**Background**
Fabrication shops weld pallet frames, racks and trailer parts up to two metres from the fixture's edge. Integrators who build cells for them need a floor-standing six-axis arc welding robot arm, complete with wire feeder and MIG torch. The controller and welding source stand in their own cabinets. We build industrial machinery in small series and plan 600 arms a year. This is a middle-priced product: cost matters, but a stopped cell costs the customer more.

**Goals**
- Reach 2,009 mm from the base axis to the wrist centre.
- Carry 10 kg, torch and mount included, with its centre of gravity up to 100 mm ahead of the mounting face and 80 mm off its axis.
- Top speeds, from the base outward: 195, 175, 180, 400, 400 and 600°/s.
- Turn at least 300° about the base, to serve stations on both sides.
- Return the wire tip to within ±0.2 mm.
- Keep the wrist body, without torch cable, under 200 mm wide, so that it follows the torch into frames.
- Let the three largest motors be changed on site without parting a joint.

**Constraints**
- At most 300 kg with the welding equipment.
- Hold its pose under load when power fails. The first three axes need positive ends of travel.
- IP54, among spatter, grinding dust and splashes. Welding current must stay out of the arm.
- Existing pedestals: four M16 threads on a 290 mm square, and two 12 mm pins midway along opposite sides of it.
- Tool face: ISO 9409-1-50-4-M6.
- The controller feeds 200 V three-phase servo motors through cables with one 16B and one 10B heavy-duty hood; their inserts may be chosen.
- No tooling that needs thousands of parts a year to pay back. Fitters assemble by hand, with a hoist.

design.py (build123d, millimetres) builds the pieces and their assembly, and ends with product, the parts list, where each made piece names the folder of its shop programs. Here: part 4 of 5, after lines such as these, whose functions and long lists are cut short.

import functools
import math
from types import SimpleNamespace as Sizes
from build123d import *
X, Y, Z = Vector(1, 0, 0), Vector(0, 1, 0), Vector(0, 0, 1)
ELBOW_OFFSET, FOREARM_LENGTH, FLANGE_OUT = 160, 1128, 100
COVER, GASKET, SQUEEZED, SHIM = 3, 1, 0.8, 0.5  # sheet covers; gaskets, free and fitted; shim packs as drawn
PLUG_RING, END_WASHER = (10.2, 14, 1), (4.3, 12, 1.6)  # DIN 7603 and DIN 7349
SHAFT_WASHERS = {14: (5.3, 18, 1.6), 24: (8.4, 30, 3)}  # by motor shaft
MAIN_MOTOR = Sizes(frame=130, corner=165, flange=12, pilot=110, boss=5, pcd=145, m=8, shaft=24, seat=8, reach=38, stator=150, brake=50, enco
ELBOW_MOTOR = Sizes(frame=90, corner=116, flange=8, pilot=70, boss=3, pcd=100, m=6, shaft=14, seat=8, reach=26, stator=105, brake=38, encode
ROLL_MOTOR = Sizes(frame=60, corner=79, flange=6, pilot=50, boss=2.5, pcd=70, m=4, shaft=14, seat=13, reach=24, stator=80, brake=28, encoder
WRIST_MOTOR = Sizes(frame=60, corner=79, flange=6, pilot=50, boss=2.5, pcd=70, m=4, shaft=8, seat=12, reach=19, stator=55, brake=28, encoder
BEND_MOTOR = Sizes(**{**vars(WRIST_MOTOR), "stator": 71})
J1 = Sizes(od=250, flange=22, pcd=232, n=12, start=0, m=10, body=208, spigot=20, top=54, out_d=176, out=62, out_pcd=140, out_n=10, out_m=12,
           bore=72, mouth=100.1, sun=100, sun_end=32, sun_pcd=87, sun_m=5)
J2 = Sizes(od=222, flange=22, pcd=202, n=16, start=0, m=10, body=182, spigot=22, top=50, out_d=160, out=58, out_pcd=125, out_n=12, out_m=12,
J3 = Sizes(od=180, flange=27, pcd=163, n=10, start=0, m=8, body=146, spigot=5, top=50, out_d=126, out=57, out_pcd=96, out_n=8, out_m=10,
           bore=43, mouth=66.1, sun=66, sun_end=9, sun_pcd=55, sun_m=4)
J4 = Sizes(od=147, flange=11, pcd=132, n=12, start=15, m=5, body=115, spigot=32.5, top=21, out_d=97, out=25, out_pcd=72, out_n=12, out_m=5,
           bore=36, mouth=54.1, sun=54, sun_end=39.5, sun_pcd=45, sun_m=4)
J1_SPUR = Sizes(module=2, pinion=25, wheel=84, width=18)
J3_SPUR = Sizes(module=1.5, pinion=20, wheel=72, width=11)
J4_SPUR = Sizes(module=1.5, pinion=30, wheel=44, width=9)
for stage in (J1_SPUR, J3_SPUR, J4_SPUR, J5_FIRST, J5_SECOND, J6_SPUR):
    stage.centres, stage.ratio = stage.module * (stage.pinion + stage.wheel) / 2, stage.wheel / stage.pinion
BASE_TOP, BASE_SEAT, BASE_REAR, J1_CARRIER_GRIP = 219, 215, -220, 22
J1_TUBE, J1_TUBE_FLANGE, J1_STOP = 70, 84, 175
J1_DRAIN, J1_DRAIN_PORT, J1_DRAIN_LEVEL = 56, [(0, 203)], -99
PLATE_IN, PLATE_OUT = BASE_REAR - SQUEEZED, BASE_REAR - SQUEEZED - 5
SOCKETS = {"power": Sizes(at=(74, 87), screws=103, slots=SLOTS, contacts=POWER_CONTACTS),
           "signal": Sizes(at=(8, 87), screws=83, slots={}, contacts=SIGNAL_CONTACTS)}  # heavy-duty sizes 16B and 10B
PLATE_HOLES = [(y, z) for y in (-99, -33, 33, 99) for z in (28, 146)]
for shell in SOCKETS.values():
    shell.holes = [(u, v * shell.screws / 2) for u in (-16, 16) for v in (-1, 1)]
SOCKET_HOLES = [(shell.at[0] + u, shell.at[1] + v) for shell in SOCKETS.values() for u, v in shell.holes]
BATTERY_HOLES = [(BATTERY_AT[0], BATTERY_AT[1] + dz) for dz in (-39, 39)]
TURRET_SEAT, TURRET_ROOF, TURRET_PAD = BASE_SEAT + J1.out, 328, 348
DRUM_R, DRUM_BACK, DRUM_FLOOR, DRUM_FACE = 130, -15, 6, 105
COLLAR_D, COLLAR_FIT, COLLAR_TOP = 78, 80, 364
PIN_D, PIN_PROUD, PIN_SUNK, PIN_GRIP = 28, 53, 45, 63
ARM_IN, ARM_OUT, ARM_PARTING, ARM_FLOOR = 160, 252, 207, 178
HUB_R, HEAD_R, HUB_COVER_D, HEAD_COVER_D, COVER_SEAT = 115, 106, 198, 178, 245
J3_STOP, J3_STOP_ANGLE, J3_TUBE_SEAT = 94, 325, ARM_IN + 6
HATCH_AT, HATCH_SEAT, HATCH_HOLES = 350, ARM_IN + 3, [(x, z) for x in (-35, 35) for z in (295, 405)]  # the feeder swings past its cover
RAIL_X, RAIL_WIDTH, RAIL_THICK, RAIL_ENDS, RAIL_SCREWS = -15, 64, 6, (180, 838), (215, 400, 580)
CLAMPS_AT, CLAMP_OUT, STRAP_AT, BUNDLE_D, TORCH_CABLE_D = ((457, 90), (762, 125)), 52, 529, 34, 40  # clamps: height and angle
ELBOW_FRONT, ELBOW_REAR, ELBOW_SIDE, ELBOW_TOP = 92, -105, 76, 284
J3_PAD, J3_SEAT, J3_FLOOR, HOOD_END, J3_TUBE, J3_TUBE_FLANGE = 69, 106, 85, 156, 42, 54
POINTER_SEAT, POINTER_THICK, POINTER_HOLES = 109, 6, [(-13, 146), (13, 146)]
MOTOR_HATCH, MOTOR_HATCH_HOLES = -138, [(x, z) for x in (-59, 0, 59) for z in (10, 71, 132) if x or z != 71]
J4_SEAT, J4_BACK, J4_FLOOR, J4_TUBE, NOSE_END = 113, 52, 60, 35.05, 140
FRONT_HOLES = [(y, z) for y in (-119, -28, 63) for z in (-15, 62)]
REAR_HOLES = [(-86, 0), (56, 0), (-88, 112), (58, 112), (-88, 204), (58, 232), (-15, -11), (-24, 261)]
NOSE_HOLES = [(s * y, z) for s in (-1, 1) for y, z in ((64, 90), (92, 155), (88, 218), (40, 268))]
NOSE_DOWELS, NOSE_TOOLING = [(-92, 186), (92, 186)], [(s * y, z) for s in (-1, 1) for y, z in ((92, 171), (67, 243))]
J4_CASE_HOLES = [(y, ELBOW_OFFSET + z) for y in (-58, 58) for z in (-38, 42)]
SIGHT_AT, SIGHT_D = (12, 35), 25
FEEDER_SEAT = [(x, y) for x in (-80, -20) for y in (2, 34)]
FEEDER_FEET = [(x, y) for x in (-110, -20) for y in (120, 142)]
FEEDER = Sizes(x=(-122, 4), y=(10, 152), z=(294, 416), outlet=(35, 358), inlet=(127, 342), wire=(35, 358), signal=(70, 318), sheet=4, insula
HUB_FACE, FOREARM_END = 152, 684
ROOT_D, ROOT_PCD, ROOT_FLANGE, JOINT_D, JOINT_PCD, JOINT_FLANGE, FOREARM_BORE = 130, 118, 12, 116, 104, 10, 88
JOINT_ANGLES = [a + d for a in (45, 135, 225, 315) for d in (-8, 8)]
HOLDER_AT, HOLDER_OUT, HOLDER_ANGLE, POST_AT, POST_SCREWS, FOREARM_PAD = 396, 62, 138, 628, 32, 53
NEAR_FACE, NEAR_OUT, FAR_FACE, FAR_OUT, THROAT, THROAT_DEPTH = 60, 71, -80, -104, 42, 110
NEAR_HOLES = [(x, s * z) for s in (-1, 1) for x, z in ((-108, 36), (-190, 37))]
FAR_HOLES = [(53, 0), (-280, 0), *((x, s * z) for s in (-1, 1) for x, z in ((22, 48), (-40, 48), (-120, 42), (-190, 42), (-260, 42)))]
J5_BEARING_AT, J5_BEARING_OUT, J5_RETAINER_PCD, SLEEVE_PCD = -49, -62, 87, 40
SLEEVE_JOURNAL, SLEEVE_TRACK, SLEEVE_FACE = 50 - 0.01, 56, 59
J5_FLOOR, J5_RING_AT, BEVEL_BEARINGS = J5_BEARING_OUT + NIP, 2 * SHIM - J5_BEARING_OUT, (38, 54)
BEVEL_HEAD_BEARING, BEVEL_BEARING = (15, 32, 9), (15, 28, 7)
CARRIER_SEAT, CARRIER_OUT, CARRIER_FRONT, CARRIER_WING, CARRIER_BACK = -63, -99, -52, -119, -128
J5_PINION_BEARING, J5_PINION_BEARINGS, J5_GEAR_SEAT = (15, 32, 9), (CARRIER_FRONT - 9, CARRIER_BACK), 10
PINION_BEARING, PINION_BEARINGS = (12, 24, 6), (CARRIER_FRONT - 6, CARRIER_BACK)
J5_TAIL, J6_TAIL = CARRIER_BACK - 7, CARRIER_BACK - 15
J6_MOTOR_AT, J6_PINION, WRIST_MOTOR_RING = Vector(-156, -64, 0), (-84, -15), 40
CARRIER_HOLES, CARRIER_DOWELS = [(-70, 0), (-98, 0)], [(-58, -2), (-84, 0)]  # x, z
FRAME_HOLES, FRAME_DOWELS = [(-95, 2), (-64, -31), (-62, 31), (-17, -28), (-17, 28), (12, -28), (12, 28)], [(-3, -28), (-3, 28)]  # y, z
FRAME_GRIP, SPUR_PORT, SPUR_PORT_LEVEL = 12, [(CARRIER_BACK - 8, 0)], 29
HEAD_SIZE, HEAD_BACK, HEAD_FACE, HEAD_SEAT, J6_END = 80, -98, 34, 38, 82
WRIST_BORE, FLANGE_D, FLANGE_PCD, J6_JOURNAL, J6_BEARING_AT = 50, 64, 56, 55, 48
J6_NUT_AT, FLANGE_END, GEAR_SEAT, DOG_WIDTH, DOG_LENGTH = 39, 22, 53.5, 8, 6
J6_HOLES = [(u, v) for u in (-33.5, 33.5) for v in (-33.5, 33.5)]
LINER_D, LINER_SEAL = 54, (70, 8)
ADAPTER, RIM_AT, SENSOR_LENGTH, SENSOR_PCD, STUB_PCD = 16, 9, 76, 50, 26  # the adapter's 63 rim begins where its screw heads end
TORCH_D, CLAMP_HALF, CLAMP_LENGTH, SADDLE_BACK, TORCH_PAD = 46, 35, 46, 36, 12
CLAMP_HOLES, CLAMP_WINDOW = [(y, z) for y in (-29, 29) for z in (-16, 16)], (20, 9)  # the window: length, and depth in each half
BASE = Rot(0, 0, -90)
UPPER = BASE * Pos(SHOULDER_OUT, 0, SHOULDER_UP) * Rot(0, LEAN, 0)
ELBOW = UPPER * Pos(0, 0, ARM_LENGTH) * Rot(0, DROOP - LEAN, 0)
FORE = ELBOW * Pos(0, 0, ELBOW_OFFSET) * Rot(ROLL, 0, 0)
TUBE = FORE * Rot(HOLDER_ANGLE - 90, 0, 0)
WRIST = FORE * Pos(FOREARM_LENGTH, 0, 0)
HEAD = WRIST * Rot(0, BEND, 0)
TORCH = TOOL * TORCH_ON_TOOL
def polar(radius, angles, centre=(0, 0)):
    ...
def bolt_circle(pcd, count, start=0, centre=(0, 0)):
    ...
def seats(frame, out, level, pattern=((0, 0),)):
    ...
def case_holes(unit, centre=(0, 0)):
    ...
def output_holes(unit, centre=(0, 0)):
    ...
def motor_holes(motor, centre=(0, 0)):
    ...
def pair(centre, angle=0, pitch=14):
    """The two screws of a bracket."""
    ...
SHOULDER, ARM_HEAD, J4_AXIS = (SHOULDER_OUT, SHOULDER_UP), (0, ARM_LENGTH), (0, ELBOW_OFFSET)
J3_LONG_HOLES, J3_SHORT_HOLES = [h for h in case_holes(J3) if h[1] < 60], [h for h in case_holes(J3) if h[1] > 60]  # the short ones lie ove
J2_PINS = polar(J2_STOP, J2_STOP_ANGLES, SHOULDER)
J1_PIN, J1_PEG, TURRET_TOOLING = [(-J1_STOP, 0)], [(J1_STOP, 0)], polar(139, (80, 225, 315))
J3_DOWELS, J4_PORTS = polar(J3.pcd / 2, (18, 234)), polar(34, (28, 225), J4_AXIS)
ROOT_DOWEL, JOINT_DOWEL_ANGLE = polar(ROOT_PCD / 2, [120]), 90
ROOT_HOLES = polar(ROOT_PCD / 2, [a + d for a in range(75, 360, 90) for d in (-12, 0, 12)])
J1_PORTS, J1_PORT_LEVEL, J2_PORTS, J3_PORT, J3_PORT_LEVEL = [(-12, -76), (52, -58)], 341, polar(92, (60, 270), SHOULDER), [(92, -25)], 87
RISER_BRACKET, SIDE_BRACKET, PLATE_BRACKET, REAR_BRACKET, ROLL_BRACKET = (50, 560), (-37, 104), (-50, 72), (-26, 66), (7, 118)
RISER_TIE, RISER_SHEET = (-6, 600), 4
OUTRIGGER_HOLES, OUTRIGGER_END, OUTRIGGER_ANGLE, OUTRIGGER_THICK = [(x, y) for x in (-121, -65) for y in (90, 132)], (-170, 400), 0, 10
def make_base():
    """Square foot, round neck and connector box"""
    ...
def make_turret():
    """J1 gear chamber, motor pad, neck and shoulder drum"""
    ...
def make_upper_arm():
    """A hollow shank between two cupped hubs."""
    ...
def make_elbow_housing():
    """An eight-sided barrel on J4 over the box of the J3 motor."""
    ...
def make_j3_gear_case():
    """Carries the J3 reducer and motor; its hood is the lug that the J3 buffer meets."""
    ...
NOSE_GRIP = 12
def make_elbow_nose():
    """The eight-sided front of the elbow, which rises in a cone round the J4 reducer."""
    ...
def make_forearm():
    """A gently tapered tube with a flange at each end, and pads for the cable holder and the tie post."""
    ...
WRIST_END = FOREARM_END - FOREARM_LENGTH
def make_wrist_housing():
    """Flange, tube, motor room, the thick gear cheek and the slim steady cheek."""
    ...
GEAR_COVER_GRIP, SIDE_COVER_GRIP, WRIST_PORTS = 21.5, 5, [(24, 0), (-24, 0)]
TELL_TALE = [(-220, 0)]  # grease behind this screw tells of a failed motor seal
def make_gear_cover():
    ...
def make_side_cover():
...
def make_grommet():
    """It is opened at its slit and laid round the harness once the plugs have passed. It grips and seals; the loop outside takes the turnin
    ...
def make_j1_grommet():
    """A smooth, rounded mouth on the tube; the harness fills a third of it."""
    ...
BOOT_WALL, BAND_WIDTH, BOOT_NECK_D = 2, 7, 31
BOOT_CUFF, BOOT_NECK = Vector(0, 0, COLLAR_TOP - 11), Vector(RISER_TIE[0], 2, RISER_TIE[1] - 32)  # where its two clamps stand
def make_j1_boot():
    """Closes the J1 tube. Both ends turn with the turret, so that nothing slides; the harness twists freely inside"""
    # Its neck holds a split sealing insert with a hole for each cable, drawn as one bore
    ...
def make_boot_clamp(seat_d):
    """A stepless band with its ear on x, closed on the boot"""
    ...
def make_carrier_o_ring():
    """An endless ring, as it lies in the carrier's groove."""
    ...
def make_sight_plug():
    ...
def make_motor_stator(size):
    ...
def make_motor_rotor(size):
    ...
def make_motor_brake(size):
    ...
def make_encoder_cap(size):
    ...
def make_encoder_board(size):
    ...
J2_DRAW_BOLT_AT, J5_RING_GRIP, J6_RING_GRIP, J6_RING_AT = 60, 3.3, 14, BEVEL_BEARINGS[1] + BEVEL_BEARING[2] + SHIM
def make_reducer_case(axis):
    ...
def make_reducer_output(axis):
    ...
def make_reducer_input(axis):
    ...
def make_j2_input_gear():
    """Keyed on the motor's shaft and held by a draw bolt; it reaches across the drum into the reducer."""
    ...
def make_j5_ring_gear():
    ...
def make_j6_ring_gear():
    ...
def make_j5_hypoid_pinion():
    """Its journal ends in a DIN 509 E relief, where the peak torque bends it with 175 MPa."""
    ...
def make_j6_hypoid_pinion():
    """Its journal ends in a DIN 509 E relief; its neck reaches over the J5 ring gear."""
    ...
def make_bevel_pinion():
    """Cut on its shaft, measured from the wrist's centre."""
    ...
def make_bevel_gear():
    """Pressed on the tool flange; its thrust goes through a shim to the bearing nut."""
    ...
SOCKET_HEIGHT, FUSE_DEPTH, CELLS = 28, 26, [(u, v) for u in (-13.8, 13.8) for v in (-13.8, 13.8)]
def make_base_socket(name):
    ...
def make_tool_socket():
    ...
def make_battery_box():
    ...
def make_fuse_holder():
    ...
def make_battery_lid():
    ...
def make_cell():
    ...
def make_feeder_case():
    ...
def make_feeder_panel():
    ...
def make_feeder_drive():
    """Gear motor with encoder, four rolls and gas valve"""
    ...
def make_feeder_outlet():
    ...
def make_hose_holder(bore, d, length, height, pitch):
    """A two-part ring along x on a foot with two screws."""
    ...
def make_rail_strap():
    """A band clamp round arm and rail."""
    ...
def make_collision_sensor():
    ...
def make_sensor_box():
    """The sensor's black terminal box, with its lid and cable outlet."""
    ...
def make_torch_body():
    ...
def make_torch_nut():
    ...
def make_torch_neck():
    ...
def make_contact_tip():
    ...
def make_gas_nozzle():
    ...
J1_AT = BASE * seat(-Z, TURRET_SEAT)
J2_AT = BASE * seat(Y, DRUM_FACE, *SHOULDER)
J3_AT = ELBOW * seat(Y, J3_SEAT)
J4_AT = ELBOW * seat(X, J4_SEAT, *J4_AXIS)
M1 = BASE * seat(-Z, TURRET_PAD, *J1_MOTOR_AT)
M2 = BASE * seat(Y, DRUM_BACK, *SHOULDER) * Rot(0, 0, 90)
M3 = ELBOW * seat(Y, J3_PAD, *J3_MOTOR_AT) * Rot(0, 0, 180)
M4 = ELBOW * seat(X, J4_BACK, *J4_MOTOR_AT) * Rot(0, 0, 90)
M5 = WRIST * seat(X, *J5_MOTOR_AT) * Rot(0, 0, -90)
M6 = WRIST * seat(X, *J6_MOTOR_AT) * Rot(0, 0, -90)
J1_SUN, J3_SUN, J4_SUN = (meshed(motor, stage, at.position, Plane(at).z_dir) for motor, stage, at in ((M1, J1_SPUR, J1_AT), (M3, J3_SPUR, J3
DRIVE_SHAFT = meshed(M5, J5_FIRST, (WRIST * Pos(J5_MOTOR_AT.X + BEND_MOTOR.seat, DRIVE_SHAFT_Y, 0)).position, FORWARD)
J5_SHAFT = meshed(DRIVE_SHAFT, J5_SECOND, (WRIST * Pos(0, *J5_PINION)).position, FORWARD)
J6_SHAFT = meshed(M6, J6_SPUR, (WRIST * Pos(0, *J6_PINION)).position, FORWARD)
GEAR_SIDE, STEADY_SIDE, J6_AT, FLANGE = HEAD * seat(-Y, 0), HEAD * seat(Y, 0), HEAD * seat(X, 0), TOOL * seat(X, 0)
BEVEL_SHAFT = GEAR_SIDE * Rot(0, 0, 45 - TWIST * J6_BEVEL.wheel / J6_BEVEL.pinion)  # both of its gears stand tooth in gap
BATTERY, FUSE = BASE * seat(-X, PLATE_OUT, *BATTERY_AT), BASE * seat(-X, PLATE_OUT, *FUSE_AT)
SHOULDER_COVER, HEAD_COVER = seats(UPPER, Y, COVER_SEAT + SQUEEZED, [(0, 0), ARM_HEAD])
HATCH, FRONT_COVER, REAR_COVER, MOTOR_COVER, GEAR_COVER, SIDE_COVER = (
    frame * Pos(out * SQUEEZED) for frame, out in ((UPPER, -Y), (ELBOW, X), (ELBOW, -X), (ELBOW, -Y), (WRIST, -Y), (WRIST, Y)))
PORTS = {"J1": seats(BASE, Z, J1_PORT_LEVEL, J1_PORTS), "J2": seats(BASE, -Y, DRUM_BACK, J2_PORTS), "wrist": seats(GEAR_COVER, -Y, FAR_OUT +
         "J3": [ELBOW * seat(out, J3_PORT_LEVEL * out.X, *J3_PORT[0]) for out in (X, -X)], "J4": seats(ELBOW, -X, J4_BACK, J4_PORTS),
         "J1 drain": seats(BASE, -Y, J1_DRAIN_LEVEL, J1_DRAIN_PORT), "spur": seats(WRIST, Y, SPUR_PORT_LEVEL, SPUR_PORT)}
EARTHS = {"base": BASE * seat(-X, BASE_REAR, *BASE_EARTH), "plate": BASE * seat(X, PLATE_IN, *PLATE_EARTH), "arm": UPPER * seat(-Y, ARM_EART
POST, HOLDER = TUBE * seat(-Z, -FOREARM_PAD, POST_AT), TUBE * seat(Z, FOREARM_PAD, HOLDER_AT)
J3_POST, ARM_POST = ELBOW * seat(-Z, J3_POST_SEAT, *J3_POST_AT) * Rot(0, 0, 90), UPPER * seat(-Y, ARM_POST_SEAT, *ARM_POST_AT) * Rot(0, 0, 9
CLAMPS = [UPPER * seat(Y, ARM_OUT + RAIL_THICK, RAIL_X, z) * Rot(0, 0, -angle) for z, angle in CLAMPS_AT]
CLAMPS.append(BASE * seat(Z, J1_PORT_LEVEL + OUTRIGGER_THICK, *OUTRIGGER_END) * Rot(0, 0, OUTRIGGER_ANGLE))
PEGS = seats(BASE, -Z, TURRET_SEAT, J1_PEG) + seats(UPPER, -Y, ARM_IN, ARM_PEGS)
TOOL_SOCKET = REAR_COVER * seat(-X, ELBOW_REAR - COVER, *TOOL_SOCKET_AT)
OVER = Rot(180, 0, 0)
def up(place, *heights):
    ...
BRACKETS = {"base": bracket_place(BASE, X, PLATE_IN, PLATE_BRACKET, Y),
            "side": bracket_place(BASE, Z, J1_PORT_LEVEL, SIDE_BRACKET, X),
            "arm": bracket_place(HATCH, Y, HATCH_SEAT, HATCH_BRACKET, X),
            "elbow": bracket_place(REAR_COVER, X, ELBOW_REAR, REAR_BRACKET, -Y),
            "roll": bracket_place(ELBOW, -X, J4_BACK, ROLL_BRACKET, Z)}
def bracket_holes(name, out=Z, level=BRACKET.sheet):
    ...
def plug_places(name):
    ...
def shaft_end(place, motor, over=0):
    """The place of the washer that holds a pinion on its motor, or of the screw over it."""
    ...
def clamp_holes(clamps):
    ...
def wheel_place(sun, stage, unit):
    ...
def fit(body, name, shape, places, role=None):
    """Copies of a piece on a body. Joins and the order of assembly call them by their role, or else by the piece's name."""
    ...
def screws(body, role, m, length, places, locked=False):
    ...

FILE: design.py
def buttons(body, role, m, length, places, locked=False):
    return fit(body, f"Button screw{' with thread lock' * locked} M{m}x{length}", make_button_screw(m, length), places, role + " screws")


SHAPES = {}

if __name__ == "__main__":
    assembly = Compound(children=[
        *fit("base", "Base", make_base(), [BASE]),  # Base
        *fit("base", "J1 cable tube", make_j1_cable_tube(), up(BASE, BASE_SEAT - 4)),  # J1 cable tube
        *fit("base", "J1 grommet", make_j1_grommet(), up(BASE, TURRET_ROOF + 16)),  # J1 grommet
        *fit("base", "J1 reducer carrier", make_reducer_output("J1"), [J1_AT]),  # J1 reducer carrier
        *fit("base", "J1 carrier O-ring", make_o_ring(J1.bore + 3), up(J1_AT, J1.out - 0.7)),  # J1 carrier O-ring
        *fit("base", "J1 drain O-ring", make_o_ring(8), seats(BASE, Z, BASE_SEAT + O_GROOVE / 2, [(0, -J1_DRAIN)])),  # J1 drain O-ring
        *fit("base", "Plug ring", make_flat_ring(*PLUG_RING), PORTS["J1 drain"], "J1 drain plug rings"),  # Plug ring
        *fit("base", "Grease plug", make_grease_plug(), plug_places("J1 drain"), "J1 drain plugs"),  # Grease plug
        *screws("base", "J1 carrier", 12, 40, seats(BASE, -Z, BASE_SEAT - J1_CARRIER_GRIP, output_holes(J1))),  # Screw M12x40
        *fit("base", "Stop pin", make_stop_pin(), seats(BASE, Z, BASE_TOP - PIN_SUNK, J1_PIN), "J1 pin"),  # Stop pin
        *screws("base", "J1 pin", 8, 75, seats(BASE, Z, BASE_TOP - PIN_SUNK + PIN_GRIP, J1_PIN), locked=True),  # Screw with thread lock M8x75
        *fit("base", "Washer M6", make_flat_ring(6.4, 12, 1.6), [EARTHS["base"]], "base earth"),  # Washer M6
        *screws("base", "base earth", 6, 10, up(EARTHS["base"], 1.6)),  # Screw M6x10
        *fit("base", "Connector plate gasket", make_connector_plate_gasket(), [BASE]),  # Connector plate gasket
        *fit("base", "Connector plate", make_connector_plate(), [BASE]),  # Connector plate
        *screws("base", "Connector plate", 5, 12, seats(BASE, -X, PLATE_OUT, PLATE_HOLES)),  # Screw M5x12
        *fit("base", "Washer M5", make_flat_ring(5.3, 10, 1), [EARTHS["plate"]], "plate earth"),  # Washer M5
        *screws("base", "plate earth", 5, 6, up(EARTHS["plate"], 1)),  # Screw M5x6
        *fit("base", "Fuse holder", make_fuse_holder(), [FUSE]),  # Fuse holder
        *fit("base", "Base power socket", make_base_socket("power"), seats(BASE, -X, PLATE_OUT, [SOCKETS["power"].at]), "Base socket"),  # Base power socket
        *fit("base", "Base socket", make_base_socket("signal"), seats(BASE, -X, PLATE_OUT, [SOCKETS["signal"].at])),  # Base socket
        *screws("base", "Base socket", 4, 8, seats(BASE, -X, PLATE_OUT - 4, SOCKET_HOLES)),  # Screw M4x8
        *fit("base", "Battery box", make_battery_box(), [BATTERY]),  # Battery box
        *screws("base", "Battery box", 4, 8, seats(BASE, -X, PLATE_OUT - 4, BATTERY_HOLES)),  # Screw M4x8
        *fit("base", "Backup cell", make_cell(), seats(BATTERY, Z, 4, CELLS)),  # Backup cell
        *fit("base", "Battery lid", make_battery_lid(), [BATTERY]),  # Battery lid
        *screws("base", "Battery lid", 4, 12, up(BATTERY, 58)),  # Screw M4x12
        *fit("base", "Long cable bracket", make_long_cable_bracket(), [BRACKETS["base"]], "base bracket"),  # Long cable bracket
        *screws("base", "base bracket", 5, 10, bracket_holes("base", Z, LONG_BRACKET.sheet)),  # Screw M5x10

        *fit("turret", "Turret", make_turret(), [BASE]),  # Turret
        *fit("turret", "J1 reducer case", make_reducer_case("J1"), [J1_AT]),  # J1 reducer case
        *fit("turret", "J1 O-ring", make_o_ring(J1.body + 2), up(J1_AT, O_GROOVE / 2)),  # J1 O-ring
        *screws("turret", "J1 case", 10, 35, seats(J1_AT, Z, J1.flange, case_holes(J1))),  # Screw M10x35
        *fit("turret", "J1 lip seal", make_lip_seal(J1_TUBE, 90, 10), seats(BASE, -Z, TURRET_ROOF + 10)),  # J1 lip seal
        *fit("turret", "J1 boot collar", make_j1_boot_collar(), [BASE]),  # J1 boot collar
        *fit("turret", "J1 boot", make_j1_boot(), [BASE]),  # J1 boot
        *fit("turret", "Boot cuff clamp", make_boot_clamp(COLLAR_D), [BASE * Pos(BOOT_CUFF) * Rot(0, 0, -90)]),  # Boot cuff clamp
        *fit("turret", "Boot neck clamp", make_boot_clamp(BOOT_NECK_D), [BASE * Pos(BOOT_NECK) * Rot(0, 0, 180)]),  # Boot neck clamp
        *fit("turret", "Stop buffer", make_stop_buffer(), PEGS[:1]),  # Stop buffer
        *fit("turret", "Stop peg", make_stop_peg(), PEGS[:1]),  # Stop peg
        *fit("J1 sun", "J1 reducer sun", make_reducer_input("J1"), [J1_SUN]),  # J1 reducer sun
        *fit("J1 sun", "J1 wheel", make_j1_wheel(), wheel_place(J1_SUN, J1_SPUR, J1)),  # J1 wheel
        *screws("J1 sun", "J1 wheel", 5, 20, seats(J1_SUN, -Z, -J1.sun_end - J1_WHEEL_GRIP, sun_holes(J1)), locked=True),  # Screw with thread lock M5x20
        *fit("turret", "Main motor stator", make_motor_stator("main"), [M1, M2]),  # Main motor stator
        *fit("turret", "Main motor brake", make_motor_brake("main"), [M1, M2]),  # Main motor brake
        *fit("turret", "Main motor encoder", make_encoder_cap("main"), [M1, M2]),  # Main motor encoder
        *fit("turret", "Main motor encoder board", make_encoder_board("main"), [M1, M2]),  # Main motor encoder board
        *fit("turret", "Main motor O-ring", make_o_ring(MAIN_MOTOR.pilot + 2), up(M1, -O_GROOVE / 2) + up(M2, -O_GROOVE / 2)),  # Main motor O-ring
        *fit("J1 rotor", "Main motor rotor", make_motor_rotor("main"), [M1]),  # Main motor rotor
        *fit("J1 rotor", "J1 pinion", make_j1_pinion(), up(M1, MAIN_MOTOR.seat)),  # J1 pinion
        *fit("J1 rotor", "J1 pinion washer", make_flat_ring(*SHAFT_WASHERS[MAIN_MOTOR.shaft]), shaft_end(M1, MAIN_MOTOR), "J1 shaft"),  # J1 pinion washer
        *buttons("J1 rotor", "J1 shaft", 8, 16, shaft_end(M1, MAIN_MOTOR, 1), locked=True),  # Button screw with thread lock M8x16
        *screws("turret", "J1 motor", 8, 25, seats(M1, -Z, -MAIN_MOTOR.flange, motor_holes(MAIN_MOTOR))),  # Screw M8x25
        *fit("turret", "Plug ring", make_flat_ring(*PLUG_RING), PORTS["J1"], "J1 plug rings"),  # Plug ring
        *fit("turret", "Grease plug", make_grease_plug(), plug_places("J1"), "J1 plugs"),  # Grease plug
        *fit("J2 rotor", "Main motor rotor", make_motor_rotor("main"), [M2]),  # Main motor rotor
        *fit("J2 rotor", "J2 reducer input gear", make_j2_input_gear(), [M2]),  # J2 reducer input gear
        *screws("J2 rotor", "J2 shaft", 8, 35, up(M2, J2_DRAW_BOLT_AT), locked=True),  # Screw with thread lock M8x35
        *screws("turret", "J2 motor", 8, 25, seats(M2, -Z, -MAIN_MOTOR.flange, motor_holes(MAIN_MOTOR))),  # Screw M8x25
        *fit("turret", "J2 reducer case", make_reducer_case("J2"), [J2_AT]),  # J2 reducer case
        *fit("turret", "J2 O-ring", make_o_ring(J2.body + 2), up(J2_AT, O_GROOVE / 2)),  # J2 O-ring
        *screws("turret", "J2 case", 10, 35, seats(J2_AT, Z, J2.flange, case_holes(J2))),  # Screw M10x35
        *fit("turret", "Plug ring", make_flat_ring(*PLUG_RING), PORTS["J2"], "J2 plug rings"),  # Plug ring
        *fit("turret", "Grease plug", make_grease_plug(), plug_places("J2"), "J2 plugs"),  # Grease plug
        *fit("turret", "Stop pin", make_stop_pin(), seats(BASE, Y, DRUM_FACE - PIN_SUNK, J2_PINS), "J2 pins"),  # Stop pin
        *screws("turret", "J2 pins", 8, 75, seats(BASE, Y, DRUM_FACE - PIN_SUNK + PIN_GRIP, J2_PINS), locked=True),  # Screw with thread lock M8x75
        *fit("turret", "Riser bracket", make_riser_bracket(), [BASE]),  # Riser bracket
        *screws("turret", "Riser bracket", 5, 12, seats(BASE, -Y, DRUM_BACK - RISER_SHEET, pair(RISER_BRACKET, 90))),  # Screw M5x12
        *fit("turret", "Cable bracket", make_cable_bracket(), [BRACKETS["side"]], "side bracket"),  # Cable bracket
        *screws("turret", "side bracket", 5, 10, bracket_holes("side")),  # Screw M5x10
        *fit("turret", "Bundle outrigger", make_bundle_outrigger(), [BASE]),  # Bundle outrigger
        *screws("turret", "Bundle outrigger", 8, 20, seats(BASE, Z, J1_PORT_LEVEL + OUTRIGGER_THICK, OUTRIGGER_HOLES), locked=True),  # Screw with thread lock M8x20

        *fit("upper arm", "Upper arm", make_upper_arm(), [UPPER]),  # Upper arm
        *fit("upper arm", "Tie post", make_tie_post(), [ARM_POST], "arm post"),  # Tie post
        *buttons("upper arm", "arm post", 4, 10, seats(ARM_POST, Z, 3, pair((0, 0), 0, POST_SCREWS))),  # Button screw M4x10
        *fit("upper arm", "J2 reducer carrier", make_reducer_output("J2"), seats(UPPER, Y, DRUM_FACE)),  # J2 reducer carrier
        *screws("upper arm", "J2 carrier", 12, 35, seats(UPPER, Y, ARM_FLOOR, output_holes(J2))),  # Screw M12x35
        *fit("upper arm", "J3 reducer carrier", make_reducer_output("J3"), seats(UPPER, Y, J3_SEAT, [ARM_HEAD])),  # J3 reducer carrier
        *fit("upper arm", "J3 carrier O-ring", make_o_ring(J3.bore + 3), seats(UPPER, Y, J3_SEAT + J3.out - 0.7, [ARM_HEAD])),  # J3 carrier O-ring
        *screws("upper arm", "J3 carrier", 10, 30, seats(UPPER, Y, ARM_FLOOR, output_holes(J3, ARM_HEAD))),  # Screw M10x30
        *fit("upper arm", "J3 cable tube", make_j3_cable_tube(), seats(UPPER, -Y, J3_TUBE_SEAT, [ARM_HEAD])),  # J3 cable tube
        *fit("upper arm", "J3 tube liner", make_j3_tube_liner(), seats(UPPER, -Y, J3_TUBE_SEAT, [ARM_HEAD])),  # J3 tube liner
        *fit("upper arm", "Stop buffer", make_stop_buffer(), PEGS[1:]),  # Stop buffer
        *fit("upper arm", "Stop peg", make_stop_peg(), PEGS[1:]),  # Stop peg
        *fit("upper arm", "Shoulder cover gasket", make_shoulder_cover_gasket(), [SHOULDER_COVER]),  # Shoulder cover gasket
        *fit("upper arm", "Shoulder cover", make_shoulder_cover(), [SHOULDER_COVER]),  # Shoulder cover
        *fit("upper arm", "Grommet", make_grommet(), [SHOULDER_COVER]),  # Grommet
        *buttons("upper arm", "Shoulder cover", 5, 10, seats(SHOULDER_COVER, Z, COVER, bolt_circle(HUB_COVER_D - 13, 6))),  # Button screw M5x10
        *fit("upper arm", "Arm head cover gasket", make_arm_head_cover_gasket(), [HEAD_COVER]),  # Arm head cover gasket
        *fit("upper arm", "Arm head cover", make_arm_head_cover(), [HEAD_COVER]),  # Arm head cover
        *buttons("upper arm", "Arm head cover", 5, 10, seats(HEAD_COVER, Z, COVER, bolt_circle(HEAD_COVER_D - 13, 6))),  # Button screw M5x10
        *fit("upper arm", "Hatch cover gasket", make_hatch_cover_gasket(), [UPPER]),  # Hatch cover gasket
        *fit("upper arm", "Hatch cover", make_hatch_cover(), [HATCH]),  # Hatch cover
        *buttons("upper arm", "Hatch cover", 5, 10, seats(HATCH, -Y, HATCH_SEAT - COVER, HATCH_HOLES)),  # Button screw M5x10
        *fit("upper arm", "Cable bracket", make_cable_bracket(), [BRACKETS["arm"]], "arm bracket"),  # Cable bracket
        *buttons("upper arm", "arm bracket", 5, 16, bracket_holes("arm", -Z, -COVER)),  # Button screw M5x16
        *fit("upper arm", "Lock nut M5", make_lock_nut(), bracket_holes("arm"), "arm bracket nuts"),  # Lock nut M5
        *fit("upper arm", "Washer M5", make_flat_ring(5.3, 10, 1), [EARTHS["arm"]], "arm earth"),  # Washer M5
        *screws("upper arm", "arm earth", 5, 6, up(EARTHS["arm"], 1)),  # Screw M5x6
        *fit("upper arm", "Hose rail", make_hose_rail(), [UPPER]),  # Hose rail
        *screws("upper arm", "Hose rail", 8, 16, seats(UPPER, Y, ARM_OUT + RAIL_THICK, [(RAIL_X, z) for z in RAIL_SCREWS]), locked=True),  # Screw with thread lock M8x16
        *fit("upper arm", "Rail strap", make_rail_strap(), [UPPER]),  # Rail strap
        *fit("upper arm", "Bundle clamp", make_hose_holder(BUNDLE_D, 58, 30, CLAMP_OUT, 52), CLAMPS[:2]),  # Bundle clamp
        *fit("turret", "Bundle clamp", make_hose_holder(BUNDLE_D, 58, 30, CLAMP_OUT, 52), CLAMPS[2:]),  # Bundle clamp
        *screws("upper arm", "Bundle clamp", 6, 14, clamp_holes(CLAMPS[:2])),  # Screw M6x14
        *screws("turret", "Bundle clamp", 6, 14, clamp_holes(CLAMPS[2:])),  # Screw M6x14

        *fit("elbow", "Elbow housing", make_elbow_housing(), [ELBOW]),  # Elbow housing
        *fit("elbow", "J3 tie post", make_j3_tie_post(), [J3_POST]),  # J3 tie post
        *buttons("elbow", "J3 tie post", 4, 10, seats(J3_POST, Z, 3, pair((0, 0), 0, POST_SCREWS))),  # Button screw M4x10
        *fit("elbow", "J3 gear case", make_j3_gear_case(), [ELBOW]),  # J3 gear case
        *fit("elbow", "Dowel 8x20", make_dowel(8, 20), seats(ELBOW, Y, ELBOW_SIDE - 10, J3_DOWELS), "J3 dowels"),  # Dowel 8x20
        *fit("elbow", "J3 zero pointer", make_j3_zero_pointer(), [ELBOW]),  # J3 zero pointer
        *screws("elbow", "J3 zero pointer", 5, 12, seats(ELBOW, Z, POINTER_SEAT + POINTER_THICK, POINTER_HOLES)),  # Screw M5x12
        *fit("elbow", "J3 lip seal", make_lip_seal(J3_TUBE, 55, 7), seats(ELBOW, Y, J3_PAD)),  # J3 lip seal
        *fit("elbow", "Plug ring", make_flat_ring(*PLUG_RING), PORTS["J3"], "J3 plug rings"),  # Plug ring
        *fit("elbow", "Grease plug", make_grease_plug(), plug_places("J3"), "J3 plugs"),  # Grease plug
        *fit("elbow", "J3 reducer case", make_reducer_case("J3"), [J3_AT]),  # J3 reducer case
        *fit("elbow", "J3 O-ring", make_o_ring(J3.body + 2), up(J3_AT, O_GROOVE / 2)),  # J3 O-ring
        *screws("elbow", "J3 long", 8, 75, seats(ELBOW, Y, J3_SEAT + J3.flange, J3_LONG_HOLES)),  # Screw M8x75
        *screws("elbow", "J3 short", 8, 40, seats(ELBOW, Y, J3_SEAT + J3.flange, J3_SHORT_HOLES)),  # Screw M8x40
        *fit("J3 sun", "J3 reducer sun", make_reducer_input("J3"), [J3_SUN]),  # J3 reducer sun
        *fit("J3 sun", "J3 wheel", make_j3_wheel(), wheel_place(J3_SUN, J3_SPUR, J3)),  # J3 wheel
        *screws("J3 sun", "J3 wheel", 4, 12, seats(J3_SUN, -Z, -J3.sun_end - J3_WHEEL_GRIP, sun_holes(J3)), locked=True),  # Screw with thread lock M4x12
        *fit("elbow", "Elbow motor stator", make_motor_stator("elbow"), [M3]),  # Elbow motor stator
        *fit("elbow", "Elbow motor brake", make_motor_brake("elbow"), [M3]),  # Elbow motor brake
        *fit("elbow", "Elbow motor encoder", make_encoder_cap("elbow"), [M3]),  # Elbow motor encoder
        *fit("elbow", "Elbow motor encoder board", make_encoder_board("elbow"), [M3]),  # Elbow motor encoder board
        *fit("elbow", "Elbow motor O-ring", make_o_ring(ELBOW_MOTOR.pilot + 2), up(M3, -O_GROOVE / 2)),  # Elbow motor O-ring
        *fit("J3 rotor", "Elbow motor rotor", make_motor_rotor("elbow"), [M3]),  # Elbow motor rotor
        *fit("J3 rotor", "J3 pinion", make_j3_pinion(), up(M3, ELBOW_MOTOR.seat)),  # J3 pinion
        *fit("J3 rotor", "J3 pinion washer", make_flat_ring(*SHAFT_WASHERS[ELBOW_MOTOR.shaft]), shaft_end(M3, ELBOW_MOTOR), "J3 shaft"),  # J3 pinion washer
        *buttons("J3 rotor", "J3 shaft", 5, 10, shaft_end(M3, ELBOW_MOTOR, 1), locked=True),  # Button screw with thread lock M5x10
        *screws("elbow", "J3 motor", 6, 16, seats(M3, -Z, -ELBOW_MOTOR.flange, motor_holes(ELBOW_MOTOR))),  # Screw M6x16
        *fit("elbow", "Elbow nose", make_elbow_nose(), [ELBOW]),  # Elbow nose
        *fit("elbow", "Dowel 6x16", make_dowel(6, 16), seats(ELBOW, X, ELBOW_FRONT - 8, NOSE_DOWELS), "nose dowels"),  # Dowel 6x16
        *screws("elbow", "Elbow nose", 8, 25, seats(ELBOW, X, ELBOW_FRONT + NOSE_GRIP, NOSE_HOLES)),  # Screw M8x25
        *fit("elbow", "J4 reducer case", make_reducer_case("J4"), [J4_AT]),  # J4 reducer case
        *fit("elbow", "J4 O-ring", make_o_ring(J4.body + 2), up(J4_AT, O_GROOVE / 2)),  # J4 O-ring
        *screws("elbow", "J4 case", 5, 20, seats(J4_AT, Z, J4.flange, case_holes(J4))),  # Screw M5x20
        *fit("J4 input", "J4 reducer wave generator", make_reducer_input("J4"), [J4_SUN]),  # J4 reducer wave generator
        *fit("J4 input", "J4 wheel", make_j4_wheel(), wheel_place(J4_SUN, J4_SPUR, J4)),  # J4 wheel
        *screws("J4 input", "J4 wheel", 4, 12, seats(J4_SUN, -Z, -J4.sun_end - J4_WHEEL_GRIP, sun_holes(J4)), locked=True),  # Screw with thread lock M4x12
        *fit("elbow", "J4 gear case", make_j4_gear_case(), [ELBOW]),  # J4 gear case
        *screws("elbow", "J4 gear case", 6, 50, seats(ELBOW, -X, J4_BACK, J4_CASE_HOLES)),  # Screw M6x50
        *fit("elbow", "J4 lip seal", make_lip_seal(35, 47, 7), seats(ELBOW, X, J4_BACK, [J4_AXIS])),  # J4 lip seal
        *fit("elbow", "Plug ring", make_flat_ring(*PLUG_RING), PORTS["J4"], "J4 plug rings"),  # Plug ring
        *fit("elbow", "Grease plug", make_grease_plug(), plug_places("J4"), "J4 plugs"),  # Grease plug
        *fit("elbow", "Roll motor stator", make_motor_stator("roll"), [M4]),  # Roll motor stator
        *fit("elbow", "Roll motor brake", make_motor_brake("roll"), [M4]),  # Roll motor brake
        *fit("elbow", "Roll motor encoder", make_encoder_cap("roll"), [M4]),  # Roll motor encoder
        *fit("elbow", "Roll motor encoder board", make_encoder_board("roll"), [M4]),  # Roll motor encoder board
        *fit("elbow", "Roll motor O-ring", make_o_ring(ROLL_MOTOR.pilot + 2), up(M4, -O_GROOVE / 2)),  # Roll motor O-ring
        *fit("J4 rotor", "Roll motor rotor", make_motor_rotor("roll"), [M4]),  # Roll motor rotor
        *fit("J4 rotor", "J4 pinion", make_j4_pinion(), up(M4, ROLL_MOTOR.seat)),  # J4 pinion
        *screws("elbow", "J4 motor", 4, 16, seats(M4, -Z, -ROLL_MOTOR.flange, motor_holes(ROLL_MOTOR))),  # Screw M4x16
        *fit("elbow", "Cable bracket", make_cable_bracket(), [BRACKETS["roll"]], "roll bracket"),  # Cable bracket
        *screws("elbow", "roll bracket", 5, 10, bracket_holes("roll")),  # Screw M5x10
        *fit("elbow", "Elbow front cover gasket", make_elbow_front_cover_gasket(), [ELBOW]),  # Elbow front cover gasket
        *fit("elbow", "Elbow front cover", make_elbow_front_cover(), [FRONT_COVER]),  # Elbow front cover
        *screws("elbow", "Elbow front cover", 5, 12, seats(FRONT_COVER, X, ELBOW_FRONT + COVER, FRONT_HOLES)),  # Screw M5x12
        *fit("elbow", "Sight plug", make_sight_plug(), seats(FRONT_COVER, X, ELBOW_FRONT + COVER, [SIGHT_AT])),  # Sight plug
        *fit("elbow", "Elbow rear cover gasket", make_elbow_rear_cover_gasket(), [ELBOW]),  # Elbow rear cover gasket
        *fit("elbow", "Elbow rear cover", make_elbow_rear_cover(), [REAR_COVER]),  # Elbow rear cover
        *screws("elbow", "Elbow rear cover", 5, 12, seats(REAR_COVER, -X, ELBOW_REAR - COVER, REAR_HOLES)),  # Screw M5x12
        *fit("elbow", "Tool socket", make_tool_socket(), [TOOL_SOCKET]),  # Tool socket
        *fit("elbow", "Tool socket nut", make_thin_nut(16, 19, 3), seats(TOOL_SOCKET, -Z, -COVER)),  # Tool socket nut
        *fit("elbow", "Cable bracket", make_cable_bracket(), [BRACKETS["elbow"]], "elbow bracket"),  # Cable bracket
        *buttons("elbow", "elbow bracket", 5, 16, bracket_holes("elbow", -Z, -COVER)),  # Button screw M5x16
        *fit("elbow", "Lock nut M5", make_lock_nut(), bracket_holes("elbow"), "elbow bracket nuts"),  # Lock nut M5
        *fit("elbow", "Elbow side cover gasket", make_elbow_side_cover_gasket(), [ELBOW]),  # Elbow side cover gasket
        *fit("elbow", "Elbow side cover", make_elbow_side_cover(), [MOTOR_COVER]),  # Elbow side cover
        *buttons("elbow", "Elbow side cover", 5, 12, seats(MOTOR_COVER, -Y, MOTOR_HATCH - COVER, MOTOR_HATCH_HOLES)),  # Button screw M5x12
        *fit("elbow", "Feeder bracket", make_feeder_bracket(), [ELBOW]),  # Feeder bracket
        *buttons("elbow", "Feeder bracket", 6, 12, seats(ELBOW, Z, ELBOW_TOP + FEEDER.sheet, FEEDER_SEAT), locked=True),  # Button screw with thread lock M6x12
        *fit("elbow", "Wire feeder case", make_feeder_case(), [ELBOW]),  # Wire feeder case
        *fit("elbow", "Wire feeder panel", make_feeder_panel(), [ELBOW]),  # Wire feeder panel
        *fit("elbow", "Wire feeder drive", make_feeder_drive(), [ELBOW]),  # Wire feeder drive

        *fit("elbow", "Wire feeder outlet", make_feeder_outlet(), [ELBOW]),  # Wire feeder outlet
        *fit("elbow", "Feeder insulator", make_feeder_insulator(), [ELBOW]),  # Feeder insulator
        *fit("elbow", "Insulating bush", make_insulating_bush(), seats(ELBOW, -Z, ELBOW_TOP, FEEDER_FEET)),  # Insulating bush
        *screws("elbow", "feeder", 6, 16, seats(ELBOW, -Z, ELBOW_TOP - INSULATING_BUSH.thick, FEEDER_FEET), locked=True),  # Screw with thread lock M6x16

        *fit("forearm", "J4 reducer output", make_reducer_output("J4"), seats(TUBE, X, J4_SEAT)),  # J4 reducer output
        *fit("forearm", "J4 output O-ring", make_o_ring(J4.bore + 3), seats(TUBE, X, J4_SEAT + J4.out - 0.75)),  # J4 output O-ring
        *fit("forearm", "J4 hub", make_j4_hub(), seats(TUBE, X, 0)),  # J4 hub
        *fit("forearm", "J4 cable tube", make_j4_cable_tube(), seats(TUBE, X, 0)),  # J4 cable tube
        *screws("forearm", "J4 hub", 5, 16, seats(TUBE, X, J4_SEAT + J4.out + 9, output_holes(J4))),  # Screw M5x16
        *fit("forearm", "Dowel 4x12", make_dowel(4, 12), seats(TUBE, X, HUB_FACE - 6, ROOT_DOWEL), "root dowel"),  # Dowel 4x12
        *fit("forearm", "Forearm", make_forearm(), [TUBE]),  # Forearm
        *fit("forearm", "Dowel 4x12", make_dowel(4, 12), seats(FORE, X, FOREARM_END - 6, polar(JOINT_PCD / 2, [JOINT_DOWEL_ANGLE])), "joint dowel"),  # Dowel 4x12
        *screws("forearm", "Forearm", 5, 20, seats(TUBE, X, HUB_FACE + ROOT_FLANGE, ROOT_HOLES)),  # Screw M5x20
        *fit("forearm", "Tie post", make_tie_post(), [POST]),  # Tie post
        *buttons("forearm", "Tie post", 4, 10, seats(POST, Z, 3, pair((0, 0), 0, POST_SCREWS))),  # Button screw M4x10
        *fit("forearm", "Torch cable holder", make_hose_holder(TORCH_CABLE_D, 88, 54, HOLDER_OUT, 76), [HOLDER]),  # Torch cable holder
        *screws("forearm", "Torch cable holder", 6, 16, seats(HOLDER, Z, 8, pair((0, 0), 0, 76))),  # Screw M6x16
        *fit("forearm", "Wrist housing", make_wrist_housing(), [WRIST]),  # Wrist housing
        *screws("forearm", "Wrist housing", 5, 20, seats(WRIST, X, WRIST_END + JOINT_FLANGE, polar(JOINT_PCD / 2, JOINT_ANGLES))),  # Screw M5x20
        *fit("forearm", "Gear cover gasket", make_gear_cover_gasket(), [WRIST]),  # Gear cover gasket
        *fit("forearm", "Gear cover", make_gear_cover(), [GEAR_COVER]),  # Gear cover
        *screws("forearm", "Gear cover", 4, 30, seats(GEAR_COVER, -Y, FAR_FACE - GEAR_COVER_GRIP, FAR_HOLES)),  # Screw M4x30
        *buttons("forearm", "tell-tale", 6, 8, seats(GEAR_COVER, -Y, FAR_OUT, TELL_TALE), locked=True),  # Button screw with thread lock M6x8
        *fit("forearm", "Plug ring", make_flat_ring(*PLUG_RING), PORTS["wrist"], "wrist plug rings"),  # Plug ring
        *fit("forearm", "Grease plug", make_grease_plug(), plug_places("wrist"), "wrist plugs"),  # Grease plug
        *fit("forearm", "Side cover gasket", make_side_cover_gasket(), [WRIST]),  # Side cover gasket
        *fit("forearm", "Side cover", make_side_cover(), [SIDE_COVER]),  # Side cover
        *screws("forearm", "Side cover", 4, 12, seats(SIDE_COVER, Y, NEAR_FACE + SIDE_COVER_GRIP, NEAR_HOLES)),  # Screw M4x12
        *fit("forearm", "J5 lip seal", make_lip_seal(SLEEVE_TRACK, 68, 5), up(GEAR_SIDE, THROAT + 1.5)),  # J5 lip seal
        *fit("forearm", "J5 bearing outer ring", make_outer_ring(50, 80, 13), up(GEAR_SIDE, -J5_BEARING_AT)),  # J5 bearing outer ring
        *fit("forearm", "J5 bearing retainer", make_j5_bearing_retainer(), seats(WRIST, -Y, J5_BEARING_OUT)),  # J5 bearing retainer
        *buttons("forearm", "J5 bearing retainer", 3, 8, seats(WRIST, -Y, J5_BEARING_OUT - 2.5, bolt_circle(J5_RETAINER_PCD, 8, 22.5)), locked=True),  # Button screw with thread lock M3x8
        *fit("forearm", "Steady bearing outer ring", make_outer_ring(25, 37, 7), up(STEADY_SIDE, NEAR_FACE - 12)),  # Steady bearing outer ring
        *fit("forearm", "Steady bearing cap", make_sealing_cap(37, 5), up(STEADY_SIDE, NEAR_FACE - 5)),  # Steady bearing cap
        *fit("forearm", "Pinion carrier", make_pinion_carrier(), [WRIST]),  # Pinion carrier
        *screws("forearm", "Pinion carrier", 6, 40, seats(WRIST, -Y, CARRIER_SEAT - 30, CARRIER_HOLES), locked=True),  # Screw with thread lock M6x40
        *fit("forearm", "Carrier O-ring", make_carrier_o_ring(), [WRIST]),  # Carrier O-ring
        *fit("forearm", "Dowel 6x16", make_dowel(6, 16), seats(WRIST, -Y, CARRIER_SEAT + 8, CARRIER_DOWELS), "carrier dowels"),  # Dowel 6x16
        *fit("forearm", "Motor bracket", make_motor_bracket(), [WRIST]),  # Motor bracket
        *screws("forearm", "Motor bracket", 4, 20, seats(WRIST, -X, CARRIER_BACK - FRAME_GRIP, FRAME_HOLES), locked=True),  # Screw with thread lock M4x20
        *fit("forearm", "Plug ring", make_flat_ring(*PLUG_RING), PORTS["spur"], "spur plug rings"),  # Plug ring
        *fit("forearm", "Grease plug", make_grease_plug(), plug_places("spur"), "spur plugs"),  # Grease plug
        *fit("forearm", "Wrist motor O-ring", make_o_ring(WRIST_MOTOR_RING), [motor * Pos(0, 0, WRIST_MOTOR.boss + O_GROOVE / 2) for motor in (M5, M6)]),  # Wrist motor O-ring
        *fit("forearm", "Dowel 4x12", make_dowel(4, 12), seats(WRIST, X, CARRIER_BACK - 6, FRAME_DOWELS), "frame dowels"),  # Dowel 4x12
        *fit("forearm", "Bend motor stator", make_motor_stator("bend"), [M5]),  # Bend motor stator
        *fit("forearm", "Bend motor brake", make_motor_brake("bend"), [M5]),  # Bend motor brake
        *fit("forearm", "Bend motor encoder", make_encoder_cap("bend"), [M5]),  # Bend motor encoder
        *fit("forearm", "Bend motor encoder board", make_encoder_board("bend"), [M5]),  # Bend motor encoder board
        *fit("forearm", "Wrist motor stator", make_motor_stator("wrist"), [M6]),  # Wrist motor stator
        *fit("forearm", "Wrist motor brake", make_motor_brake("wrist"), [M6]),  # Wrist motor brake
        *fit("forearm", "Wrist motor encoder", make_encoder_cap("wrist"), [M6]),  # Wrist motor encoder
        *fit("forearm", "Wrist motor encoder board", make_encoder_board("wrist"), [M6]),  # Wrist motor encoder board
        *screws("forearm", "J5 motor", 4, 12, seats(M5, -Z, -BEND_MOTOR.flange, motor_holes(BEND_MOTOR))),  # Screw M4x12
        *screws("forearm", "J6 motor", 4, 12, seats(M6, -Z, -WRIST_MOTOR.flange, motor_holes(WRIST_MOTOR))),  # Screw M4x12
        *fit("forearm", "J5 pinion bearing outer ring", make_outer_ring(*J5_PINION_BEARING), up(J5_SHAFT, *J5_PINION_BEARINGS)),  # J5 pinion bearing outer ring
        *fit("forearm", "Pinion bearing outer ring", make_outer_ring(*PINION_BEARING), up(J6_SHAFT, *PINION_BEARINGS)),  # Pinion bearing outer ring
        *fit("forearm", "Shaft bearing outer ring", make_outer_ring(6, 13, 5), up(DRIVE_SHAFT, *SHAFT_BEARINGS)),  # Shaft bearing outer ring
        *fit("J5 rotor", "Bend motor rotor", make_motor_rotor("bend"), [M5]),  # Bend motor rotor
        *fit("J5 rotor", "J5 motor gear", make_j5_motor_gear(), up(M5, BEND_MOTOR.seat)),  # J5 motor gear
        *fit("J5 drive shaft", "Drive shaft", make_drive_shaft(), [DRIVE_SHAFT]),  # Drive shaft
        *fit("J5 drive shaft", "Drive shaft gear", make_drive_shaft_gear(), up(DRIVE_SHAFT, 1)),  # Drive shaft gear
        *fit("J5 drive shaft", "Shaft bearing inner ring", make_inner_ring(6, 13, 5), up(DRIVE_SHAFT, *SHAFT_BEARINGS)),  # Shaft bearing inner ring
        *fit("J5 pinion", "J5 hypoid pinion", make_j5_hypoid_pinion(), [J5_SHAFT]),  # J5 hypoid pinion
        *fit("J5 pinion", "J5 pinion key", make_key("J5"), up(J5_SHAFT, J5_TAIL)),  # J5 pinion key
        *fit("J5 pinion", "J5 pinion gear", make_j5_pinion_gear(), up(J5_SHAFT * OVER, -CARRIER_BACK)),  # J5 pinion gear
        *fit("J5 pinion", "J5 pinion bearing inner ring", make_inner_ring(*J5_PINION_BEARING), up(J5_SHAFT, *J5_PINION_BEARINGS)),  # J5 pinion bearing inner ring
        *fit("J5 pinion", "J5 pinion shim", make_flat_ring(16, 22, SHIM), up(J5_SHAFT, CARRIER_FRONT)),  # J5 pinion shim
        *fit("J5 pinion", "J5 pinion sleeve", make_j5_pinion_sleeve(), up(J5_SHAFT, CARRIER_BACK + J5_PINION_BEARING[2])),  # J5 pinion sleeve
        *fit("J5 pinion", "Thin nut with thread lock M10x1", make_thin_nut(J5_GEAR_SEAT, 16, 5), up(J5_SHAFT * OVER, -J5_TAIL), "J5 tail"),  # Thin nut with thread lock M10x1
        *fit("J6 rotor", "Wrist motor rotor", make_motor_rotor("wrist"), [M6]),  # Wrist motor rotor
        *fit("J6 rotor", "J6 motor gear", make_j6_motor_gear(), up(M6, WRIST_MOTOR.seat)),  # J6 motor gear
        *fit("J6 pinion", "J6 hypoid pinion", make_j6_hypoid_pinion(), [J6_SHAFT]),  # J6 hypoid pinion
        *fit("J6 pinion", "Pinion key", make_key("J6"), up(J6_SHAFT, J6_TAIL)),  # Pinion key
        *fit("J6 pinion", "Pinion spacer", make_pinion_spacer(), up(J6_SHAFT * OVER, -CARRIER_BACK)),  # Pinion spacer
        *fit("J6 pinion", "J6 pinion gear", make_j6_pinion_gear(), up(J6_SHAFT * OVER, J5_TAIL - J6_TAIL - CARRIER_BACK)),  # J6 pinion gear
        *fit("J6 pinion", "Pinion bearing inner ring", make_inner_ring(*PINION_BEARING), up(J6_SHAFT, *PINION_BEARINGS)),  # Pinion bearing inner ring
        *fit("J6 pinion", "Pinion shim", make_flat_ring(13, 16, SHIM), up(J6_SHAFT, CARRIER_FRONT)),  # Pinion shim
        *fit("J6 pinion", "Pinion sleeve", make_pinion_sleeve(), up(J6_SHAFT, CARRIER_BACK + PINION_BEARING[2])),  # Pinion sleeve
        *fit("J6 pinion", "End washer", make_flat_ring(*END_WASHER), up(J6_SHAFT * OVER, -J6_TAIL), "J6 tail"),  # End washer
        *buttons("J6 pinion", "J6 tail", 4, 8, up(J6_SHAFT * OVER, END_WASHER[2] - J6_TAIL), locked=True),  # Button screw with thread lock M4x8

        *fit("head", "Wrist head", make_wrist_head(), [HEAD]),  # Wrist head
        *fit("head", "Liner lip seal", make_lip_seal(LINER_D, *LINER_SEAL), up(J6_AT, HEAD_BACK)),  # Liner lip seal
        *fit("head", "J5 sleeve", make_j5_sleeve(), [GEAR_SIDE]),  # J5 sleeve
        *fit("head", "Dowel 5x32", make_dowel(5, 32), seats(GEAR_SIDE, Z, HEAD_SEAT - 6, SLEEVE_DOWELS), "sleeve dowels"),  # Dowel 5x32
        *fit("head", "J5 bearing inner ring", make_inner_ring(50, 80, 13), up(GEAR_SIDE, -J5_BEARING_AT)),  # J5 bearing inner ring
        *fit("head", "J5 ring gear shim", make_flat_ring(50, 62, 2 * SHIM), up(GEAR_SIDE, -J5_BEARING_OUT)),  # J5 ring gear shim
        *fit("head", "J5 ring gear", make_j5_ring_gear(), up(GEAR_SIDE, J5_RING_AT)),  # J5 ring gear
        *screws("head", "J5 ring gear", 4, 35, seats(GEAR_SIDE, Z, J5_RING_AT + J5_RING_GRIP, SLEEVE_HOLES), locked=True),  # Screw with thread lock M4x35
        *fit("head", "Bevel head bearing outer ring", make_outer_ring(*BEVEL_HEAD_BEARING), up(GEAR_SIDE, BEVEL_BEARINGS[0])),  # Bevel head bearing outer ring
        *fit("head", "Bevel bearing outer ring", make_outer_ring(*BEVEL_BEARING), up(GEAR_SIDE, BEVEL_BEARINGS[1])),  # Bevel bearing outer ring
        *fit("head", "Trunnion", make_trunnion(), up(STEADY_SIDE, HEAD_SEAT)),  # Trunnion
        *screws("head", "Trunnion", 4, 20, seats(STEADY_SIDE, Z, HEAD_SEAT + 14, TRUNNION_HOLES), locked=True),  # Screw with thread lock M4x20
        *fit("head", "Steady bearing inner ring", make_inner_ring(25, 37, 7), up(STEADY_SIDE, NEAR_FACE - 12)),  # Steady bearing inner ring
        *fit("head", "J6 housing", make_j6_housing(), [HEAD]),  # J6 housing
        *screws("head", "J6 housing", 4, 16, seats(HEAD, X, HEAD_FACE + J6_FLANGE, J6_HOLES)),  # Screw M4x16
        *fit("head", "J6 retaining ring", make_j6_retaining_ring(), [J6_AT]),  # J6 retaining ring
        *fit("head", "J6 bearing outer ring", make_outer_ring(55, 72, 9), up(J6_AT, J6_BEARING_AT + 9, J6_BEARING_AT)),  # J6 bearing outer ring
        *fit("head", "J6 lip seal", make_lip_seal(FLANGE_D, 72, 5), up(J6_AT * OVER, -J6_END)),  # J6 lip seal
        *fit("J6 ring", "J6 bevel pinion", make_bevel_pinion(), [BEVEL_SHAFT]),  # J6 bevel pinion
        *fit("J6 ring", "Bevel head bearing inner ring", make_inner_ring(*BEVEL_HEAD_BEARING), up(GEAR_SIDE, BEVEL_BEARINGS[0])),  # Bevel head bearing inner ring
        *fit("J6 ring", "Bevel bearing inner ring", make_inner_ring(*BEVEL_BEARING), up(GEAR_SIDE, BEVEL_BEARINGS[1])),  # Bevel bearing inner ring
        *fit("J6 ring", "Bevel shim", make_flat_ring(15, 21, SHIM), up(GEAR_SIDE, BEVEL_BEARINGS[0] - SHIM)),  # Bevel shim
        *fit("J6 ring", "Bevel spacer", make_bevel_spacer(), up(GEAR_SIDE, BEVEL_BEARINGS[0] + BEVEL_HEAD_BEARING[2])),  # Bevel spacer
        *fit("J6 ring", "J6 ring gear shim", make_flat_ring(12, 18, SHIM), up(GEAR_SIDE, J6_RING_AT - SHIM)),  # J6 ring gear shim
        *fit("J6 ring", "Bevel key", make_key("bevel"), [BEVEL_SHAFT]),  # Bevel key
        *fit("J6 ring", "J6 ring gear", make_j6_ring_gear(), up(BEVEL_SHAFT, J6_RING_AT)),  # J6 ring gear
        *screws("J6 ring", "J6 ring gear", 5, 12, up(GEAR_SIDE, J6_RING_AT + J6_RING_GRIP), locked=True),  # Screw with thread lock M5x12

        *fit("tool", "Tool flange", make_tool_flange(), [FLANGE]),  # Tool flange
        *fit("tool", "J6 bearing inner ring", make_inner_ring(55, 72, 9), up(FLANGE, J6_BEARING_AT + 9, J6_BEARING_AT)),  # J6 bearing inner ring
        *fit("tool", "J6 bevel gear", make_bevel_gear(), [FLANGE]),  # J6 bevel gear
        *fit("tool", "Bore liner", make_bore_liner(), [FLANGE]),  # Bore liner
        *fit("tool", "J6 bearing nut", make_j6_bearing_nut(), [FLANGE]),  # J6 bearing nut
        *fit("tool", "J6 bevel gear shim", make_flat_ring(54, 62, SHIM), up(FLANGE, J6_NUT_AT - SHIM)),  # J6 bevel gear shim
        *fit("tool", "Dowel 4x12", make_dowel(4, 12), seats(FLANGE, Z, FLANGE_OUT - 6, FLANGE_PIN), "flange dowel"),  # Dowel 4x12
        *fit("tool", "Adapter disc", make_adapter_disc(), up(FLANGE, FLANGE_OUT)),  # Adapter disc
        *screws("tool", "Adapter disc", 4, 12, seats(FLANGE, Z, FLANGE_OUT + 5, FLANGE_HOLES)),  # Screw M4x12
        *fit("tool", "Dowel 6x16", make_dowel(6, 16), seats(FLANGE, Z, FLANGE_OUT + ADAPTER - 8, SENSOR_PIN), "sensor dowel"),  # Dowel 6x16
        *fit("tool", "Collision sensor", make_collision_sensor(), up(FLANGE, FLANGE_OUT + ADAPTER)),  # Collision sensor
        *fit("tool", "Collision sensor box", make_sensor_box(), up(FLANGE, FLANGE_OUT + ADAPTER)),  # Collision sensor box
        *screws("tool", "Collision sensor", 6, 20, seats(FLANGE, Z, FLANGE_OUT + ADAPTER + 10, bolt_circle(SENSOR_PCD, 4))),  # Screw M6x20
        *fit("tool", "Dowel 4x12", make_dowel(4, 12), seats(FLANGE, Z, STUB_END - 6, STUB_DOWELS[:1]), "stub dowels"),  # Dowel 4x12
        *fit("tool", "Diamond pin", make_diamond_pin(4, 12), seats(FLANGE, Z, STUB_END - 6, STUB_DOWELS[1:]), "stub dowels"),  # Diamond pin
        *fit("tool", "Torch arm", make_torch_arm(), [TORCH]),  # Torch arm
        *fit("tool", "Dowel 4x12", make_dowel(4, 12), seats(TORCH, X, -SADDLE_BACK - 6, SADDLE_DOWELS), "saddle dowels"),  # Dowel 4x12
        *screws("tool", "Torch arm", 5, 20, seats(FLANGE, Z, STUB_END + TORCH_PAD, bolt_circle(STUB_PCD, 4, 45))),  # Screw M5x20
        *fit("tool", "Torch saddle", make_torch_saddle(), [TORCH]),  # Torch saddle
        *screws("tool", "Torch saddle", 6, 16, seats(TORCH, X, 6 - SADDLE_BACK, ARM_HOLES)),  # Screw M6x16
        *fit("tool", "Torch cap", make_torch_cap(), [TORCH * Rot(0, 0, 180)]),  # Torch cap
        *screws("tool", "Torch cap", 5, 30, seats(TORCH, X, 20, CLAMP_HOLES)),  # Screw M5x30
        *fit("tool", "Torch body", make_torch_body(), [TORCH]),  # Torch body
        *fit("tool", "Torch nut", make_torch_nut(), [TORCH]),  # Torch nut
        *fit("tool", "Torch neck", make_torch_neck(), [TORCH]),  # Torch neck
        *fit("tool", "Torch contact tip", make_contact_tip(), [TORCH]),  # Torch contact tip
        *fit("tool", "Torch gas nozzle", make_gas_nozzle(), [TORCH]),  # Torch gas nozzle
    ])

    # ---- What each piece is
    YELLOW, DARK = "#f6cf06 paint", "#3a3d45 paint"
    GEAR_STEEL, CAST_ALLOY, BILLET, SHEET_ALLOY = "case-hardening steel 16MnCr5", "aluminium A356", "aluminium 6061-T6", "aluminium 5052-H32"
    pieces = {}

    def made(material, finish, *names):
        pieces.update({name: {"folder": name.lower().replace(" ", "_"), "material": material, "finish": finish} for name in names})
